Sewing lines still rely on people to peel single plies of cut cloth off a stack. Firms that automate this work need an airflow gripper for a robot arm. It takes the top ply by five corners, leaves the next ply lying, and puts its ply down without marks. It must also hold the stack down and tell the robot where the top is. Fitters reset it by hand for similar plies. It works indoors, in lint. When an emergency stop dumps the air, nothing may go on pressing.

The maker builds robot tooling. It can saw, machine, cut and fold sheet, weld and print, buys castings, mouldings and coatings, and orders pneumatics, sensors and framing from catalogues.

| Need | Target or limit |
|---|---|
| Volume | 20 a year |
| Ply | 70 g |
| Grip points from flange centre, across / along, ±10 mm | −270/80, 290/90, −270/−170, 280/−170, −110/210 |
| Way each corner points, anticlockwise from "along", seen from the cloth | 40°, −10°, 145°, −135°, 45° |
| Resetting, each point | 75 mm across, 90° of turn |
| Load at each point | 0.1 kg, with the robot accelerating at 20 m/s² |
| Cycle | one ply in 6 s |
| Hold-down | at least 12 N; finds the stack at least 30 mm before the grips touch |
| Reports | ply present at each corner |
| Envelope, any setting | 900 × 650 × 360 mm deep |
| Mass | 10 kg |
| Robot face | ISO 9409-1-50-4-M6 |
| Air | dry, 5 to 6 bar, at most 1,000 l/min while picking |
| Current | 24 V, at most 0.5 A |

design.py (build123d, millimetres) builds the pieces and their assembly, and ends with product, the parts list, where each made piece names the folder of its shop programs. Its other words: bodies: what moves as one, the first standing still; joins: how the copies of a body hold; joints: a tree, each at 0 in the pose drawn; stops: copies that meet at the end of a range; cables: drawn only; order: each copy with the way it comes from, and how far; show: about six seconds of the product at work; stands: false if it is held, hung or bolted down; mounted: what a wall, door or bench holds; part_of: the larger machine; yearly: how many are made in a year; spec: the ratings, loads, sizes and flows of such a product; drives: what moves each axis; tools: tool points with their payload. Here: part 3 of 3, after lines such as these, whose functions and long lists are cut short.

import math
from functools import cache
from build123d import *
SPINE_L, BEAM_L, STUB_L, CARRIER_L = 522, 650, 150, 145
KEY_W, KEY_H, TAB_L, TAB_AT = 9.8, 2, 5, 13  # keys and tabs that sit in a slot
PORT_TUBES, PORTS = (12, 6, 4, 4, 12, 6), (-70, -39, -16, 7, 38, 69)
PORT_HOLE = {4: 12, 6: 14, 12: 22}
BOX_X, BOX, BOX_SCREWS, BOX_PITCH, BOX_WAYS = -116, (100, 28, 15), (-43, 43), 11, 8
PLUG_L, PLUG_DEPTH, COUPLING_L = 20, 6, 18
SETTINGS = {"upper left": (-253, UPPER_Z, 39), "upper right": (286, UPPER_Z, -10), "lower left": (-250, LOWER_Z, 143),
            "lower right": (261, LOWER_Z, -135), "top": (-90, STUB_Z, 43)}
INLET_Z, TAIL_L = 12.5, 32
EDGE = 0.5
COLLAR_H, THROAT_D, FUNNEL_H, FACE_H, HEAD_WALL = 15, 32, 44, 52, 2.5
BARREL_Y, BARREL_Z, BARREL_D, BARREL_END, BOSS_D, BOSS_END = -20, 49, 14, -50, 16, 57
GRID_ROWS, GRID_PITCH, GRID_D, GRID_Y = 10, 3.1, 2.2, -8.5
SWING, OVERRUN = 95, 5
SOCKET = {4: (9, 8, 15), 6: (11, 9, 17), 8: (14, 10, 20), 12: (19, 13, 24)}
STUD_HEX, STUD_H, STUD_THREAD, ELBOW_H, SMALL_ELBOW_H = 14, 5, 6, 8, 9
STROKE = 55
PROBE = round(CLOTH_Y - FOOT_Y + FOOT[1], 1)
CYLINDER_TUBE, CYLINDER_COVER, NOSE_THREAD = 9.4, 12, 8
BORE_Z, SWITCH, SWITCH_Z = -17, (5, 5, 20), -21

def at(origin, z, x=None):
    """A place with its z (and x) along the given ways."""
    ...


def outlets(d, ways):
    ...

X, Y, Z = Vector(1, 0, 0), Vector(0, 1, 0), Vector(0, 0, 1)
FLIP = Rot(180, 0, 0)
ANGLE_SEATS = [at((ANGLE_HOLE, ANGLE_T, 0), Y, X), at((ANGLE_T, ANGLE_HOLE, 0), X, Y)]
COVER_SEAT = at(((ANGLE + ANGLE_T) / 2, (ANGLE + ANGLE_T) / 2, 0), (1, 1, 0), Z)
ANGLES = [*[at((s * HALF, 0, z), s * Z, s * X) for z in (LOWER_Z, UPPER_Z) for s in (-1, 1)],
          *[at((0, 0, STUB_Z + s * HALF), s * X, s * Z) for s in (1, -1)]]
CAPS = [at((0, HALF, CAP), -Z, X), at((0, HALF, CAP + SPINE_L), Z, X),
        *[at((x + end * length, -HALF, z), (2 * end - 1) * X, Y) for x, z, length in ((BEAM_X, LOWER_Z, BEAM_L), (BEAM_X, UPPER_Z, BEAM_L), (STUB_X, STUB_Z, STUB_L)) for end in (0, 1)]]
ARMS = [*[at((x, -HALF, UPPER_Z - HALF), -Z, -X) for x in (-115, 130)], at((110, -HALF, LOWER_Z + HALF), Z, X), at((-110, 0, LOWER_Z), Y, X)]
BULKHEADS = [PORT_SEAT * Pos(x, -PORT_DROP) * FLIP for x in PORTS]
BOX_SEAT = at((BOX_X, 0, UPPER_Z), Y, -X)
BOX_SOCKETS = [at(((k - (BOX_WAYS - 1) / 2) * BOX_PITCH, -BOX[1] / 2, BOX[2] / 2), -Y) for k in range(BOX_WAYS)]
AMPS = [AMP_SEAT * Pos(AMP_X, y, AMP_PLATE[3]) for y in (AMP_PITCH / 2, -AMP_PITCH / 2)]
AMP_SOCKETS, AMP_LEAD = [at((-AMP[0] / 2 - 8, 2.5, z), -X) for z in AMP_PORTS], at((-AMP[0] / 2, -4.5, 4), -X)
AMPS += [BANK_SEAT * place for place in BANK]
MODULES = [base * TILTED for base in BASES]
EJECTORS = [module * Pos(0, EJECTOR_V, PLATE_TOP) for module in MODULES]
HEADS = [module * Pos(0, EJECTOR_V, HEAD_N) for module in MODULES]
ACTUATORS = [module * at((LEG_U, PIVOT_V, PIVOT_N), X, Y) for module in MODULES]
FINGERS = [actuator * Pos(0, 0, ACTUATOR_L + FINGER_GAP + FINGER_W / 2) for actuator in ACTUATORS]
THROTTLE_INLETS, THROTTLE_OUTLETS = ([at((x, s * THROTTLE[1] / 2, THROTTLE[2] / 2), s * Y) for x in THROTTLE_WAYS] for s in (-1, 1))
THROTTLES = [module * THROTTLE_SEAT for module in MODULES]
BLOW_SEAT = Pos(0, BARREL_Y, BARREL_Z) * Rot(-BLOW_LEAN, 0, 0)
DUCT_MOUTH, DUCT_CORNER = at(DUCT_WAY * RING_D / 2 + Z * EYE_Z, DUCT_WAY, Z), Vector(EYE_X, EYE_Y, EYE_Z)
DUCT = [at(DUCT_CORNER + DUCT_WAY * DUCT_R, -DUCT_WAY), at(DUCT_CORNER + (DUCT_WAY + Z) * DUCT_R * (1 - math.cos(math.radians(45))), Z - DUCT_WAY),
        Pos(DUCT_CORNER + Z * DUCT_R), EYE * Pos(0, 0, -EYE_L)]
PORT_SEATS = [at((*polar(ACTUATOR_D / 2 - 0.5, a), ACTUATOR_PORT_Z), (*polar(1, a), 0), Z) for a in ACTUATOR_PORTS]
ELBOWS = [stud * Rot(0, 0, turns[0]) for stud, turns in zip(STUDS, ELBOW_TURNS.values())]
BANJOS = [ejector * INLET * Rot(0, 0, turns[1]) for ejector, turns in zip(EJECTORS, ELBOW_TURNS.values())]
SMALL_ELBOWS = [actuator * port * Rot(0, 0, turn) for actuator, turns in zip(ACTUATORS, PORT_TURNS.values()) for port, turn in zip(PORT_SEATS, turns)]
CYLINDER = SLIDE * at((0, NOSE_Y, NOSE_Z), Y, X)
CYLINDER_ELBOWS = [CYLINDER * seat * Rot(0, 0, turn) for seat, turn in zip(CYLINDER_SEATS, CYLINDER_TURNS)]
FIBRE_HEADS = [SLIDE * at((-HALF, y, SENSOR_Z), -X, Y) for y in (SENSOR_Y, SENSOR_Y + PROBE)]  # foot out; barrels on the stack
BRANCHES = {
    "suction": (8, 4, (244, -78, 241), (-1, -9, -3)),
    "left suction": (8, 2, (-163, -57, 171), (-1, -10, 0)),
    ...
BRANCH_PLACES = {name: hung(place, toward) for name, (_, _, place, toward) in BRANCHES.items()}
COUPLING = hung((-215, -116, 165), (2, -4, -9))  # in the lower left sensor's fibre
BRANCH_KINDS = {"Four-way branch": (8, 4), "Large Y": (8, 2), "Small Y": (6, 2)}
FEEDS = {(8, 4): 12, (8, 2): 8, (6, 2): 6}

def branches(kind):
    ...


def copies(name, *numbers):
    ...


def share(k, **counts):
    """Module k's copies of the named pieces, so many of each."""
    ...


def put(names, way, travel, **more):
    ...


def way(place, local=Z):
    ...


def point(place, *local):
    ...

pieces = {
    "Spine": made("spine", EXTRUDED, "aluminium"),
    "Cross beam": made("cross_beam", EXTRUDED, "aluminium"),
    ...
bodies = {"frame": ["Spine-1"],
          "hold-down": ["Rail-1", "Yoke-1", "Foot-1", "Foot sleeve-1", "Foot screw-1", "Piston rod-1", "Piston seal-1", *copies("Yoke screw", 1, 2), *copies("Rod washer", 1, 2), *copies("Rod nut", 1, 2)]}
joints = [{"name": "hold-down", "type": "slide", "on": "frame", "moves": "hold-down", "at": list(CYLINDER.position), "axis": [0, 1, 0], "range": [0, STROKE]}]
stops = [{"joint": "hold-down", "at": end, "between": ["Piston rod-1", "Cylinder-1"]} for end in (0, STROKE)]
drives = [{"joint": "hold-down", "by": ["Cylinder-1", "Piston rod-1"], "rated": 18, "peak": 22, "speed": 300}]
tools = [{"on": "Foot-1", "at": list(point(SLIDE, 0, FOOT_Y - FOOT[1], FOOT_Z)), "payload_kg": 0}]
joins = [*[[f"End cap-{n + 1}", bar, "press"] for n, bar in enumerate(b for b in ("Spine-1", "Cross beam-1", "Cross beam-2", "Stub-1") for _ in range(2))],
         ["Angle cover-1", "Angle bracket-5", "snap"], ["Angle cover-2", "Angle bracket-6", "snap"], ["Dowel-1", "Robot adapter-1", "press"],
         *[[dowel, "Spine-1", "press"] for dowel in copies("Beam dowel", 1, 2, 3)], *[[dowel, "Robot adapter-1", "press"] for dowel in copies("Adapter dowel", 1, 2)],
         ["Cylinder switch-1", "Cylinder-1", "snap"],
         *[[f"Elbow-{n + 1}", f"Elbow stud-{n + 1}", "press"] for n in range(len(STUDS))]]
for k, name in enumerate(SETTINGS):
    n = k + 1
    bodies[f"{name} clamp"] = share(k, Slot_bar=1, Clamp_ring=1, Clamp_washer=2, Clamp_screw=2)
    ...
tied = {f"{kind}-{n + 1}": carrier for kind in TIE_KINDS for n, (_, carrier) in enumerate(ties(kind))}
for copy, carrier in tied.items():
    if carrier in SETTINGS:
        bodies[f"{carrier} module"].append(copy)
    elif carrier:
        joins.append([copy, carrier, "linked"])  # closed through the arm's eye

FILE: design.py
def module_steps(k):
    """Wedge, head and finger are built on the bench, then set on the base."""
    n, up, normal, along = k + 1, -Y, way(MODULES[k]), way(ACTUATORS[k])
    mine = lambda **counts: share(k, **counts)
    return [
        {"group": f"base {n}", "steps": [{"put": mine(Swivel_base=1)}, put(mine(Base_insert=3), up, 15)]},
        put([f"@base {n}"], up, 60), put(mine(Clamp_ring=1), up, 45), put(mine(Clamp_washer=2), up, 45), put(mine(Clamp_screw=2), up, 60),
        {"group": f"wedge {n}", "steps": [{"put": mine(Wedge=1)}, put(mine(Wedge_insert=2), normal, 15), put(mine(Throttle_insert=2), along, 15),
                                         put(mine(Throttle=1), along, 20), put(mine(Throttle_screw=2), along, 30)]},
        put([f"@wedge {n}"], up, 40), put(mine(Wedge_washer=3), up, 50), put(mine(Wedge_screw=3), up, 60),
        {"group": f"nozzle {n}", "steps": [{"put": mine(Ejector_nozzle=1)}, put(mine(Nozzle_seal=1), -normal, 45), put(mine(Neck_seal=1), normal, 15)]},
        {"group": f"ejector {n}", "steps": [{"put": mine(Ejector_body=1)}, put([f"@nozzle {n}"], -normal, 40)]},
        {"group": f"head {n}", "steps": [
            {"put": mine(Head=1)}, put(mine(Head_insert=3), -normal, 15), put(mine(Barrel_insert=1), along, 15), put(mine(Grip_strip=2), normal, 15), put(mine(Ply_sensor=1), normal, 25),
            put([f"@ejector {n}"], -normal, 20), put(mine(Head_screw=3), -normal, 80), put(mine(Elbow_stud=1, Elbow=1), along, 20), put(mine(Banjo=1, Banjo_bolt=1), along, 70),
            put(mine(Module_bracket=1), -normal, 100), put(mine(Ejector_screw=4), -normal, 50)]},
        put([f"@head {n}"], normal, 50), put(mine(Bracket_screw=2), normal, 100),
        {"group": f"jaw {n}", "steps": [{"put": mine(Jaw=1)}, put(mine(Jaw_pad=1), -normal, 10)]},
        {"group": f"finger {n}", "steps": [{"put": mine(Finger=1)}, put(mine(Finger_hub=1), along, 20), put([f"@jaw {n}"], -normal, 45), put(mine(Jaw_sleeve=2), normal, 20),
                                          put(mine(Jaw_screw=2), normal, 20)]},
        {"group": f"actuator {n}", "steps": [
            {"put": mine(Actuator_back=1, Actuator_front=1, Vane_shaft=1, Actuator_bush=2, Actuator_seal=2)},
            *[put([name], way(ACTUATORS[k] * seat), 20) for name, seat in zip(mine(Small_elbow=2), PORT_SEATS)]]},
        {"put": [f"@actuator {n}"], "path": [list(12 * along), list(70 * way(FINGERS[k], X))]},
        put(mine(Actuator_screw=4), -along, 20),
        put([f"@finger {n}"], along, 70), put(mine(Hub_screw=1), way(FINGERS[k], X), 20),
    ]


nuts5, nuts6 = lambda *n: copies("Slot nut M5", *n), lambda *n: copies("Slot nut M6", *n)
# Every screw and nut of the modules and the slide but the clamp screws takes medium thread locker. The clamp screws take 1.4 N m (10 MPa under the ring; 19 MPa at a thumb's 2.7 N m),
# and their conical washers keep it; wedge, hook and arm screws take 0.7 N m (13 MPa under their washers). All other screws draw metal onto metal.
# The slot nuts are pushed to their places against a rule. The tubes are pushed in after the modules, then tied, and the finished tool is bolted to the robot from the front
order = [
    {"put": ["Spine-1"]}, put(nuts6(2, 4, 6, 8, 9, 11, 13, 14, 15, 16) + nuts5(9, 10), Z, SPINE_L), put(copies("Beam dowel", 1, 2, 3), -Y, 40),
    {"group": "lower beam", "steps": [{"put": ["Cross beam-1"]}, put(nuts6(1, 3) + nuts5(3, 4, 17, 18, 21, 22), -X, BEAM_L), put(copies("Stop screw", 3, 4), -Y, 30),
                                      put(["Slot bar-3"], -X, 110), put(["Slot bar-4"], X, 120)]},
    {"group": "upper beam", "steps": [{"put": ["Cross beam-2"]}, put(nuts5(20), X, 200), put(copies("Inner connector", 1, 2), -X, BEAM_L),
                                      put(nuts6(5, 7) + nuts5(1, 2, 5, 6, 7, 8, 13, 14, 15, 16, 19), -X, BEAM_L), put(copies("Stop screw", 1, 2), -Y, 30),
                                      put(["Slot bar-1"], -X, 110), put(["Slot bar-2"], X, 100)]},
    {"group": "stub", "steps": [{"put": ["Stub-1"]}, put(nuts6(10, 12) + ["Slot bar-5"], -X, STUB_L)]},
    *[step for group, numbers in (("stub", (5, 6)), ("upper beam", (3, 4)), ("lower beam", (1, 2))) for step in [
        put([f"@{group}"], -Y, 60),
        *[step for n in numbers for step in [{"put": [f"Angle bracket-{n}"], "path": [list((KEY_H + EDGE) * way(ANGLES[n - 1], X)), list(60 * way(ANGLES[n - 1] * COVER_SEAT))]},
                                             *[put([f"Angle screw-{2 * n - 1 + j}"], way(ANGLES[n - 1] * seat), 50) for j, seat in enumerate(ANGLE_SEATS)]]]]],
    *[put([f"Angle cover-{j + 1}"], way(place * COVER_SEAT), 45) for j, place in enumerate(ANGLES[4:])],
    put(["Carrier-1"], -Y, 70), put(copies("Connector screw", 1, 3), -Y, 30), put(["Connector screw-2"], -X, 30), put(["Connector screw-4"], X, 30), put(nuts5(11, 12), -Y, 130),
    *[put([f"End cap-{n + 1}"], way(place), 20) for n, place in enumerate(CAPS)],
    {"group": "adapter", "steps": [{"put": ["Robot adapter-1"]}, put(["Dowel-1"], Y, 20), put(copies("Adapter dowel", 1, 2), -Y, 20)]},
    put(["@adapter"], Y, 30), put(copies("Adapter screw", 1, 2, 3, 4), Y, 40),
    *[put([f"{name}-{n + 1}"], way(place), 30) for n, place in enumerate(ARMS) for name in ("Tube arm", "Arm washer", "Arm screw")],
    {"group": "ports", "steps": [{"put": ["Port plate-1"]}, put([name for d in PORT_HOLE for name in copies(f"Bulkhead {d}", 1, 2)], -Y, 30),
                                 put([name for d in PORT_HOLE for name in copies(f"Bulkhead nut {d}", 1, 2)], Y, 30)]},
    put(["@ports"], Y, 70), put(copies("Plate screw", 1, 2), Y, 60),
    put(["Sensor box-1"], Y, 60), put(copies("Box screw", 1, 2), Y, 60), put(copies("Sensor plug", *range(1, BOX_WAYS + 1)), -Z, 30),
    put(copies("Hook", 1, 2), Z, 40), put(copies("Hook washer", 1, 2), Z, 20), put(copies("Hook screw", 1, 2), Z, 30),
    put(copies("Hook", 3, 4), -Z, 40), put(copies("Hook washer", 3, 4), -Z, 20), put(copies("Hook screw", 3, 4), -Z, 30),
    {"group": "bank", "steps": [{"put": ["Bank plate-1"]}, put(copies("Amplifier", *range(3, 8)), Y, 30), put(copies("Amplifier screw", *range(5, 15)), Y, 40)]},
    put(["@bank"], Y, 40), put(copies("Plate screw", 5, 6), Y, 50),
    {"group": "amplifiers", "steps": [{"put": ["Amplifier plate-1"]}, put(copies("Amplifier", 1, 2), -Y, 30), put(copies("Amplifier screw", 1, 2, 3, 4), -Y, 40)]},
    put(["@amplifiers"], Y, 50), put(copies("Plate screw", 3, 4), Y, 30),
    put(["Slide bed-1"], Z, 30), put(copies("Bed screw", 1, 2), Z, 30),
    {"group": "guide", "steps": [{"put": ["Rail-1", "Carriage-1"]}, put(["Yoke-1"], Z, 20), put(copies("Yoke screw", 1, 2), Z, 40)]},
    {"group": "slide", "steps": [
        {"put": ["Slide bracket-1"]}, put(copies("Fibre head", 1, 2), -X, 20), put(copies("Fibre nut", 1, 2), X, 50),
        put(["Cylinder-1", "Piston rod-1", "Piston seal-1"], -Y, 40), put(["Nose nut-1"], Y, 40), put(["Rod nut-1"], Y, 20), put(["Rod washer-1"], Y, 20),
        {"put": ["@guide"], "path": [[0, 8, 0], [50, 0, 0]]}, put(copies("Carriage screw", 1, 2, 3, 4), -Z, 20), put(["Rod washer-2"], Y, 20), put(["Rod nut-2"], Y, 20),
        put(["Foot-1"], -Y, 20), put(["Foot sleeve-1"], Z, 20), put(["Foot screw-1"], Z, 20)]},
    put(["@slide"], Z, 60), put(copies("Deck screw", 1, 2, 3), Z, 50), put(copies("Small elbow", 11, 12), X, 20), put(["Cylinder switch-1"], X, 20),
    *[step for k in range(len(SETTINGS)) for step in module_steps(k)],
    *[put([name], -Y, 30) for _, name in sorted((-place.position.Y, f"{kind}-{n + 1}") for kind in BRANCH_KINDS for n, place in enumerate(branches(kind)))],
    {"put": list(tied), "in_place": "tied"},
    put(["Lead coupling-1"], -Y, 10), put(copies("Flange screw", 1, 2, 3, 4), -Y, 65),
]

# A port is its body, the place of its mouth (z points out), how deep the tube or lead sits in it, and any places that a fibre passes further in
module_body = lambda k: f"{list(SETTINGS)[k]} module"
elbow_mouth = lambda d, height: at((SOCKET[d][2], 0, height), X)
supply = lambda n: ("frame", BULKHEADS[n] * Pos(0, 0, SOCKET[PORT_TUBES[n]][1]), SOCKET[PORT_TUBES[n]][1])
barrel_port = lambda k: (module_body(k), ELBOWS[k] * elbow_mouth(8, STUD_H + ELBOW_H), SOCKET[8][1])
ejector_port = lambda k: (module_body(k), BANJOS[k] * elbow_mouth(8, STUD_H + ELBOW_H), SOCKET[8][1])
throttle_port = lambda k, n: (module_body(k), THROTTLES[k] * THROTTLE_INLETS[n], SOCKET[6][1])
throttle_outlet = lambda k, n: (module_body(k), THROTTLES[k] * THROTTLE_OUTLETS[n], SOCKET[4][1])
actuator_port = lambda k, n: (module_body(k), SMALL_ELBOWS[2 * k + n] * elbow_mouth(4, SMALL_ELBOW_H), SOCKET[4][1])
cylinder_port = lambda n: ("frame", CYLINDER_ELBOWS[n] * elbow_mouth(4, SMALL_ELBOW_H), SOCKET[4][1])
sensor_port = lambda k: (module_body(k), HEADS[k] * DUCT_MOUTH, 0, *[HEADS[k] * place for place in DUCT])
plug_port = lambda n: ("frame", BOX_SEAT * BOX_SOCKETS[n] * Pos(0, 0, PLUG_L), PLUG_L + PLUG_DEPTH)
amplifier_port = lambda k, n: ("frame", AMPS[k] * [*AMP_SOCKETS, AMP_LEAD][n], 4)
coupling_port = lambda n: ("frame", COUPLING * Rot(180 * n, 0, 0) * Pos(0, 0, COUPLING_L / 2), 0)
switch_port = ("frame", CYLINDER * Pos(CYLINDER_TUBE / 2 + SWITCH[1] / 2, 0, SWITCH_Z - SWITCH[2]) * FLIP, 0)
fibre_port = lambda n: ("frame", FIBRE_HEADS[n] * Pos(0, 0, 12), 0)


def branch(name, n):
    """n = 0 is its single socket, the others are its outlets."""
    d, ways = BRANCHES[name][:2]
    _, depth, leg = SOCKET[d if n else FEEDS[d, ways]]
    return "frame", BRANCH_PLACES[name] * (Pos(*outlets(d, ways)[n - 1], leg) if n else at((0, 0, -leg), -Z)), depth


def cable(d, finish, start, end, between, carried=0):
    """A smooth run from port to port; the last `carried` points move with the end's body."""
    points = [start[1].position, *map(Vector, between), end[1].position]
    legs = [b - a for a, b in zip(points, points[1:])]
    ways = [way(start[1]), *[leg.normalized() for leg in legs[1:]], -way(end[1])]
    for _ in range(8):  # evens out the bends
        ways[1:-1] = [((3 * a.normalized() - u) * b.length + (3 * b.normalized() - v) * a.length).normalized() for a, b, u, v in zip(legs, legs[1:], ways, ways[2:])]
    owners = [start[0]] * (len(points) - carried - 1) + [end[0]] * (carried + 1)
    through = list(zip(owners, points, ways))
    seated = lambda port, toward: [(port[0], point(port[1], 0, 0, -port[2]), toward)] if port[2] else []
    through = seated(start, ways[0]) + through + seated(end, ways[-1]) + [(end[0], place.position, way(place)) for place in end[3:]]
    return {"d": d, "finish": finish, "through": [[body, [round(v, 2) for v in place], [round(v, 3) for v in toward]] for body, place, toward in through]}


def duplex(amplifier, end, between, carried=0):
    """The two fibres of a ply sensor, which lie side by side and part at the amplifier."""
    return [cable(1, DARK, amplifier_port(amplifier, n), end, between, carried) for n in (0, 1)]


# Air, from the cell's valves through 3 m of hose of each union's size, at six bulkhead unions:
#   suction (2/2 valve, regulator to 6 bar) in 12 mm tube to a four-way branch, and on in 8 mm to the ejectors. Each gets 5.2 to 5.4 bar, uses 160 l/min,
#     and draws about 600 l/min through the open grid, or 11 kPa on a ply that shuts it;
#   blow (2/2 valve, regulator to 2.2 bar) in 12 mm to a four-way branch, and on in 8 mm to the barrels. Each gets 1.9 to 2 bar, and blows 55 l/min;
#   close and open (one 5/2 valve, 5 to 6 bar) in 6 mm to the throttles, and on in 4 mm to the vane actuators;
#   foot out and back (one 5/2 valve with exhaust throttles, 5 to 6 bar) in 4 mm to the cylinder.
# 24 V, 0.3 A from the robot's I/O, fused there at 0.5 A, at the sensor box's M12 socket: seven fibre amplifiers (40 mA each) and the cylinder's switch (10 mA),
#   each by a three-core lead (0.14 mm2, 1 A) with an M8 plug, to one PNP input each. Five amplifiers read the ply sensors, and two the slide (foot out; barrels on the stack),
#   all by twin fibres; the switch reports the foot back.
# The cell's stop circuit dumps the air, which takes the force off all six drives.
# The bundle hangs on the four arms, and lies 38 mm or more behind the cloth until it turns in to the barrels; facing down it sags 17 mm at most, and keeps 34 mm.
TUBE, DARK, FIBRE = "#0b6fd6 plastic", "black rubber", "#77797a plastic"
CLOSE_JUMPER = [(34.5, -16, 65), (24, -3.5, 80.5), (14, 1, 85.5), (6, 1, 87)]  # u, v, n
OPEN_JUMPER = [(29, -52, 64), (21, -49, 71)]  # u, v, n
cables = [
    *[cable(4, TUBE, throttle_outlet(k, 0), actuator_port(k, 1), [point(module, *p) for p in CLOSE_JUMPER]) for k, module in enumerate(MODULES) if k != 2],
    *[cable(4, DARK, throttle_outlet(k, 1), actuator_port(k, 0), [point(module, *p) for p in OPEN_JUMPER]) for k, module in enumerate(MODULES)],
    cable(4, TUBE, throttle_outlet(2, 0), actuator_port(2, 1),  # lower left jumper
          [(-308.5, -109, 103.5), (-304.5, -134, 112), (-281, -142, 90)]),
    cable(12, TUBE, supply(0), branch("suction", 0), []),  # suction feed
    cable(8, TUBE, branch("suction", 3), ejector_port(4),  # top suction
          [(228.5, -144.5, 231), (217, -157, 212.5), (183.5, -144, 162.5), (152, -116.5, 118.5), (110, -110.5, 108.5), (77.5, -115, 116), (26.5, -126.5, 181.5),
           (-8, -151.5, 258), (-6.5, -161, 318), (-17, -162, 376)]),
    cable(8, TUBE, branch("suction", 4), branch("left suction", 0),  # left suction
          [(235.5, -131, 226.5), (232.5, -143, 222.5), (223, -155, 208), (206, -153, 173), (184, -143, 136.5), (147.5, -123, 120), (110, -110.5, 116.5),
           (69.5, -106.5, 120), (26.5, -94, 125), (-17.5, -63, 139), (-53, -27.5, 151), (-82.5, -1, 174), (-110, 4, 181), (-145.5, -7.5, 176.5)]),
    cable(8, TUBE, branch("suction", 2), ejector_port(1),  # upper right suction, with a loop of slack behind the bundle
          [(257, -124.5, 230.5), (286, -132, 207), (314.5, -102.5, 192.5), (309.5, -67, 211), (283, -65.5, 232), (259, -131.5, 228.5), (280, -148, 226.5),
           (301, -150.5, 236)], 2),
    cable(8, TUBE, branch("suction", 1), ejector_port(3),  # lower right suction
          [(258, -126, 217), (287.5, -141, 192.5), (296, -146, 173), (290, -150.5, 153), (270.5, -153, 141.5), (233, -155.5, 145), (216.5, -158.5, 137),
           (206.5, -159, 110)], 2),
    cable(8, TUBE, branch("left suction", 1), ejector_port(0),  # upper left suction
          [(-165, -107.5, 168), (-168, -127, 184.5), (-182.5, -152.5, 225.5), (-197, -162, 265)], 1),
    cable(8, TUBE, branch("left suction", 2), ejector_port(2),  # lower left suction
          [(-174.5, -114.5, 190), (-164.5, -138.5, 224), (-169, -132, 251), (-187.5, -119.5, 262), (-210, -112, 254), (-225, -115.5, 227), (-240.5, -142, 176.5)], 1),
    cable(12, TUBE, supply(4), branch("blow", 0),  # blow feed
          [(134, -62, 235.5), (120.5, -65, 196), (99.5, -8.5, 153.5), (57.5, 9.5, 137), (25, -8.5, 134.5)]),
    cable(8, TUBE, branch("blow", 1), barrel_port(4),  # top blow
          [(29, -109, 175.5), (11, -129.5, 184), (-8, -137.5, 206.5), (-16, -126.5, 237.5), (-33, -112.5, 258.5), (-55, -94.5, 297), (-64, -76, 364),
           (-46.5, -74, 405.5), (-37.5, -82.5, 430), (-35, -122, 460.5)], 4),
    cable(8, TUBE, branch("blow", 2), barrel_port(1),  # upper right blow
          [(37, -94.5, 202), (49, -94, 230.5), (93.5, -103.5, 268), (130, -111.5, 276), (151, -110.5, 269), (176, -117.5, 243.5), (237, -135.5, 217.5),
           (282, -144, 219.5), (342, -173, 245)], 1),

    cable(8, TUBE, branch("blow", 3), barrel_port(3),  # lower right blow
          [(22, -97, 200.5), (28, -96, 222.5), (53.5, -98.5, 251.5), (95.5, -113.5, 267), (130, -116, 269.5), (167.5, -120.5, 258.5), (204.5, -116.5, 233.5),
           (252, -122, 211.5), (288.5, -133, 191.5), (319, -136.5, 169.5), (335, -137.5, 150.5), (334.5, -140.5, 127), (317.5, -144.5, 111), (288.5, -153, 114),
           (256.5, -162, 142.5), (234, -161.5, 151), (211.5, -161.5, 143), (194.5, -167.5, 114.5), (196, -179, 72)], 3),
    cable(8, TUBE, branch("blow", 4), branch("left blow", 0),  # left blow
          [(27.5, -105, 186), (42, -104, 213.5), (61.5, -102, 237.5), (103.5, -106, 262), (130, -109, 266.5), (165.5, -103.5, 255.5), (187.5, -107.5, 248),
           (216.5, -125.5, 239.5), (223.5, -140, 225), (219, -148, 208.5), (194, -146.5, 186), (175, -146, 182.5), (116.5, -144.5, 182), (88, -139.5, 189),
           (35.5, -133, 212.5), (-7.5, -119, 247.5), (-49, -114, 275.5), (-79.5, -109.5, 279), (-115, -107.5, 278), (-147, -99.5, 275.5), (-183.5, -79, 264),
           (-227.5, -62, 244), (-250, -62.5, 225), (-265, -62.5, 196), (-260.5, -51, 160.5), (-251, -47.5, 150.5), (-217, -44, 142), (-199, -49.5, 143.5)]),
    cable(8, TUBE, branch("left blow", 1), barrel_port(0),  # upper left blow
          [(-168, -133, 179.5), (-162.5, -152.5, 211.5), (-155, -164, 259), (-166.5, -171, 298)], 2),
    cable(8, TUBE, branch("left blow", 2), barrel_port(2),  # lower left blow
          [(-163, -119, 197), (-168.5, -108.5, 236), (-193, -100, 246.5), (-237.5, -115.5, 220), (-247.5, -144, 179.5), (-285, -173, 147)], 1),
    cable(6, TUBE, supply(1), branch("close", 0),  # close feed
          [(195.5, -51, 261.5), (125, -86.5, 263.5), (122.5, -107, 259)]),
    cable(6, TUBE, branch("close", 1), throttle_port(1, 0),  # upper right close
          [(215, -119, 209.5), (270.5, -93.5, 192.5), (302, -68, 198.5), (319, -49.5, 242)], 1),
    cable(6, TUBE, branch("close", 2), branch("top close", 1),  # top close feed
          [(216, -123.5, 221.5), (216.5, -128.5, 196.5), (175, -139.5, 180.5)]),
    cable(6, TUBE, branch("top close", 0), throttle_port(4, 0),  # top close
          [(28, -116.5, 224), (-10.5, -114.5, 243), (-26.5, -108, 259), (-47.5, -82.5, 297), (-52, -62.5, 338.5), (-47, -47.5, 390), (-49.5, -53.5, 422.5)], 1),
    cable(6, TUBE, branch("top close", 2), branch("right close", 1),  # right close
          [(186, -125, 189.5), (254.5, -117.5, 175.5), (286.5, -122, 163), (289, -142.5, 143.5), (234, -153.5, 132)]),
    cable(6, TUBE, branch("right close", 2), throttle_port(3, 0),  # lower right close
          [(196.5, -121, 141), (225.5, -97, 142), (211.5, -47, 105.5)]),
    cable(6, TUBE, branch("right close", 0), branch("left close", 0),  # left close
          [(72.5, -133.5, 108.5), (23, -98.5, 120.5), (-41.5, -73, 145.5)]),
    cable(6, TUBE, branch("left close", 1), throttle_port(0, 0),  # upper left close
          [(-165.5, -46, 159), (-217, -46.5, 149), (-246, -59.5, 152), (-263.5, -71.5, 166.5), (-270, -70.5, 202), (-255, -64, 229.5), (-215.5, -52.5, 286)], 1),
    cable(6, TUBE, branch("left close", 2), throttle_port(2, 0),  # lower left close
          [(-135.5, -53.5, 182.5), (-211, -65.5, 213), (-247.5, -40, 127.5), (-264, -52.5, 124)], 1),
    cable(6, DARK, supply(5), branch("open", 0),  # open feed
          [(101.5, -29.5, 260.5)]),
    cable(6, DARK, branch("open", 1), branch("left open", 1),  # left open
          [(-18, -65, 252.5), (-62, -66.5, 255), (-79, -68, 236.5)]),
    cable(6, DARK, branch("open", 2), branch("top open", 2),  # top open feed
          [(-12, -79, 263), (-7.5, -99, 254), (11, -110.5, 253), (51.5, -113.5, 252), (142, -107, 222), (195, -103.5, 211.5), (203.5, -118, 199), (193, -135, 188),
           (175, -140.5, 186.5)]),
    cable(6, DARK, branch("top open", 0), throttle_port(4, 1),  # top open
          [(17.5, -111.5, 224), (-6.5, -112, 246.5), (-48.5, -93, 299), (-53.5, -83, 323.5), (-36.5, -71.5, 379.5), (-35, -77, 405)], 1),
    cable(6, DARK, branch("top open", 1), branch("right open", 0),  # right open
          [(90, -133.5, 191.5)]),
    cable(6, DARK, branch("right open", 1), throttle_port(1, 1),  # upper right open
          [(280.5, -115.5, 128.5), (336.5, -101.5, 139.5), (332.5, -68.5, 207.5)]),
    cable(6, DARK, branch("right open", 2), throttle_port(3, 1),  # lower right open
          [(244.5, -100, 171), (241, -49.5, 169.5), (204.5, -40, 133)]),
    cable(6, DARK, branch("left open", 2), throttle_port(0, 1),  # upper left open
          [(-73, -72.5, 236.5), (-79, -93, 256), (-93, -106.5, 268), (-115, -110, 271.5), (-133, -114, 277), (-142.5, -115.5, 290.5), (-145.5, -108, 305),
           (-143.5, -93, 312), (-138, -74, 307.5), (-140, -57, 294.5), (-151.5, -49, 284), (-168, -50, 278), (-187, -63, 279.5)], 1),
    cable(6, DARK, branch("left open", 0), throttle_port(2, 1),  # lower left open
          [(-78.5, -11, 164.5), (-87, 1, 167.5), (-110, 7.5, 174.5), (-137, 7, 173), (-178, -0.5, 153), (-209, -77.5, 212.5), (-248.5, -83, 179.5)]),
    cable(4, TUBE, supply(3), cylinder_port(0),  # foot out
          [(161.5, -36.5, 268), (90, -59.5, 307)]),
    cable(4, TUBE, supply(2), cylinder_port(1),  # foot back
          [(173.5, -56, 275), (86, -110, 315.5)]),
    cable(2.4, DARK, plug_port(0), amplifier_port(0, 2),  # amplifier 1
          [(-66, 32.5, 232), (-23.5, 59, 284.5), (23, 46.5, 385.5), (-30.5, 65, 415.5), (-95.5, 56, 433)]),
    cable(2.4, DARK, plug_port(1), amplifier_port(1, 2),  # amplifier 2
          [(-75, 30, 231.5), (-29.5, 60.5, 284.5), (33, 49, 360.5), (19.5, 54, 399.5), (-73.5, 72.5, 406.5), (-96, 55.5, 421)]),
    cable(2.4, DARK, plug_port(2), switch_port,  # cylinder switch
          [(-91.5, -2, 240), (-18, -41.5, 265.5), (60.5, -78, 272), (88.5, -147.5, 313.5), (70.5, -161, 340.5)]),
    cable(2.4, DARK, plug_port(7), amplifier_port(2, 2),  # lower right amplifier
          [(-178, 7, 226)]),
    cable(2.4, DARK, plug_port(6), amplifier_port(3, 2),  # upper right amplifier
          [(-182.5, 6, 222.5)]),
    cable(2.4, DARK, plug_port(5), amplifier_port(4, 2),  # top amplifier
          [(-146, 5, 235.5), (-225, 4.5, 236)]),
    cable(2.4, DARK, plug_port(4), amplifier_port(5, 2),  # upper left amplifier
          [(-193.5, 1.5, 217.5)]),
    cable(2.4, DARK, plug_port(3), amplifier_port(6, 2),  # lower left amplifier
          [(-120.5, 7.5, 237.5), (-196, 7.5, 216.5), (-255.5, 7, 230)]),
    *duplex(2, sensor_port(3),  # lower right sensor
          [(-189.5, 9.5, 225.5), (-174, 17.5, 209.5), (-139, -2, 199), (-135, -54, 214), (-76.5, -46, 177.5), (-5.5, -73, 143), (67, -91.5, 126),
           (125, -103.5, 128.5), (196.5, -132.5, 149), (244.5, -150.5, 153.5), (267.5, -163, 143)], 1),
    *duplex(3, sensor_port(1),  # upper right sensor
          [(-199.5, 5, 223), (-151.5, -17.5, 228.5), (-47.5, -38.5, 243.5), (32, -58, 261), (106, -74, 259), (170, -109.5, 261.5), (204, -143, 243),
           (233.5, -164.5, 236.5), (246, -168.5, 269.5)], 1),
    *duplex(4, sensor_port(4),  # top sensor
          [(-222, 8, 223.5), (-151, -28, 234.5), (-56, -64.5, 282), (-49, -71, 327), (-68, -90, 354), (-103.5, -163, 379)], 1),
    *duplex(5, sensor_port(0),  # upper left sensor
          [(-240, 0.5, 223.5), (-229, -79, 232), (-269.5, -160.5, 245)], 1),
    *duplex(6, coupling_port(1),  # lower left lead
          [(-257, 7.5, 225.5), (-222, -58, 211)]),
    cable(2, DARK, coupling_port(0), sensor_port(2),  # lower left sensor
          [(-181.5, -112.5, 120), (-171.5, -106.5, 134.5), (-217, -112.5, 163.5), (-232, -143, 144.5), (-205.5, -169, 93)], 1),
    cable(1.2, FIBRE, amplifier_port(0, 0), fibre_port(1),  # fibre 1
          [(-119, 24.5, 437.5), (-110, 9.5, 369.5), (-38.5, -30.5, 378.5), (-18, -93, 359)]),
    cable(1.2, FIBRE, amplifier_port(0, 1), fibre_port(1),  # fibre 2
          [(-119, 18.5, 437.5), (-109.5, 10, 369), (-38.5, -30.5, 378.5), (-17.5, -94, 358)]),
    cable(1.2, FIBRE, amplifier_port(1, 0), fibre_port(0),  # fibre 3
          [(-107.5, 24.5, 426), (-115, 15, 395), (-50, -14.5, 376), (-11, -71, 373.5), (-8.5, -145.5, 343)]),
    cable(1.2, FIBRE, amplifier_port(1, 1), fibre_port(0),  # fibre 4
          [(-117, 15, 402.5), (-99.5, 7, 381.5), (-14.5, -53.5, 376), (-13, -136, 347.5)]),
]

mouth = lambda port: list(point(port[1], 0, 0, -port[2] - 1))
fingers = lambda angle: {f"{name} finger": angle for name in SETTINGS}
product = {
    "name": "Five-head airflow gripper for cloth plies",
    "yearly": 20,
    "pieces": pieces, "bodies": bodies, "joins": joins, "joints": joints, "stops": stops, "drives": drives, "tools": tools, "cables": cables, "order": order,
    # The fingers open; the tool comes down, and the stack pushes the foot in until the barrels touch; the fingers clamp the ply's corners; the foot lifts off;
    # the fingers let the ply go, and the foot runs out for the next
    "show": [{"move": fingers(SWING), "seconds": 1}, {"move": {"hold-down": PROBE}, "seconds": 1.2}, {"move": fingers(0), "seconds": 1}, {"move": {"hold-down": STROKE}, "seconds": 0.6},
             {"move": fingers(SWING), "seconds": 1}, {"move": {"hold-down": 0, **fingers(0)}, "seconds": 1.2}],
    "stands": False, "mounted": ["Robot adapter-1"], "part_of": "robot arm",
    "spec": {
        "grams": 7000,
        "size": [691, 308, 530], "volts": 24, "mates": [["Robot adapter-1", "PCD 50"]],
        "work": [{"drive": "hold-down", "by": "fluid", "out": "hold-down", "travel": STROKE, "newtons": 12, "rated": 18},
                 {"drive": "top finger", "by": "fluid", "out": "top finger", "travel": SWING, "newtons": 350, "rated": 490}],
        "loads": [{"joint": "top finger", "newton_metres": 0.69}, {"in": "Ejector body-5", "bar": 6}, {"on": "Foot-1", "newtons": 30, "way": [0, 1, 0]}],
        # The modules are alike: blow air, the ejector's drive air, and the air that it draws in through the grid
        "flows": [{"of": "air", "bar": 2, "in": mouth(barrel_port(4)), "out": list(point(HEADS[4] * BLOW_SEAT, 0, 0, BARREL_D / 2 - 0.5)), "bore": 0.5},
                  {"of": "air", "bar": 6, "in": mouth(ejector_port(4)), "out": list(point(EJECTORS[4], 0, 0, 1 - TAIL_L)), "bore": 0.8},
                  {"of": "air", "bar": 0, "in": list(point(HEADS[4], 0, GRID_Y, FACE_H - 0.5)), "out": list(point(EJECTORS[4], 0, 0, 1 - TAIL_L)), "bore": 2}]},
}
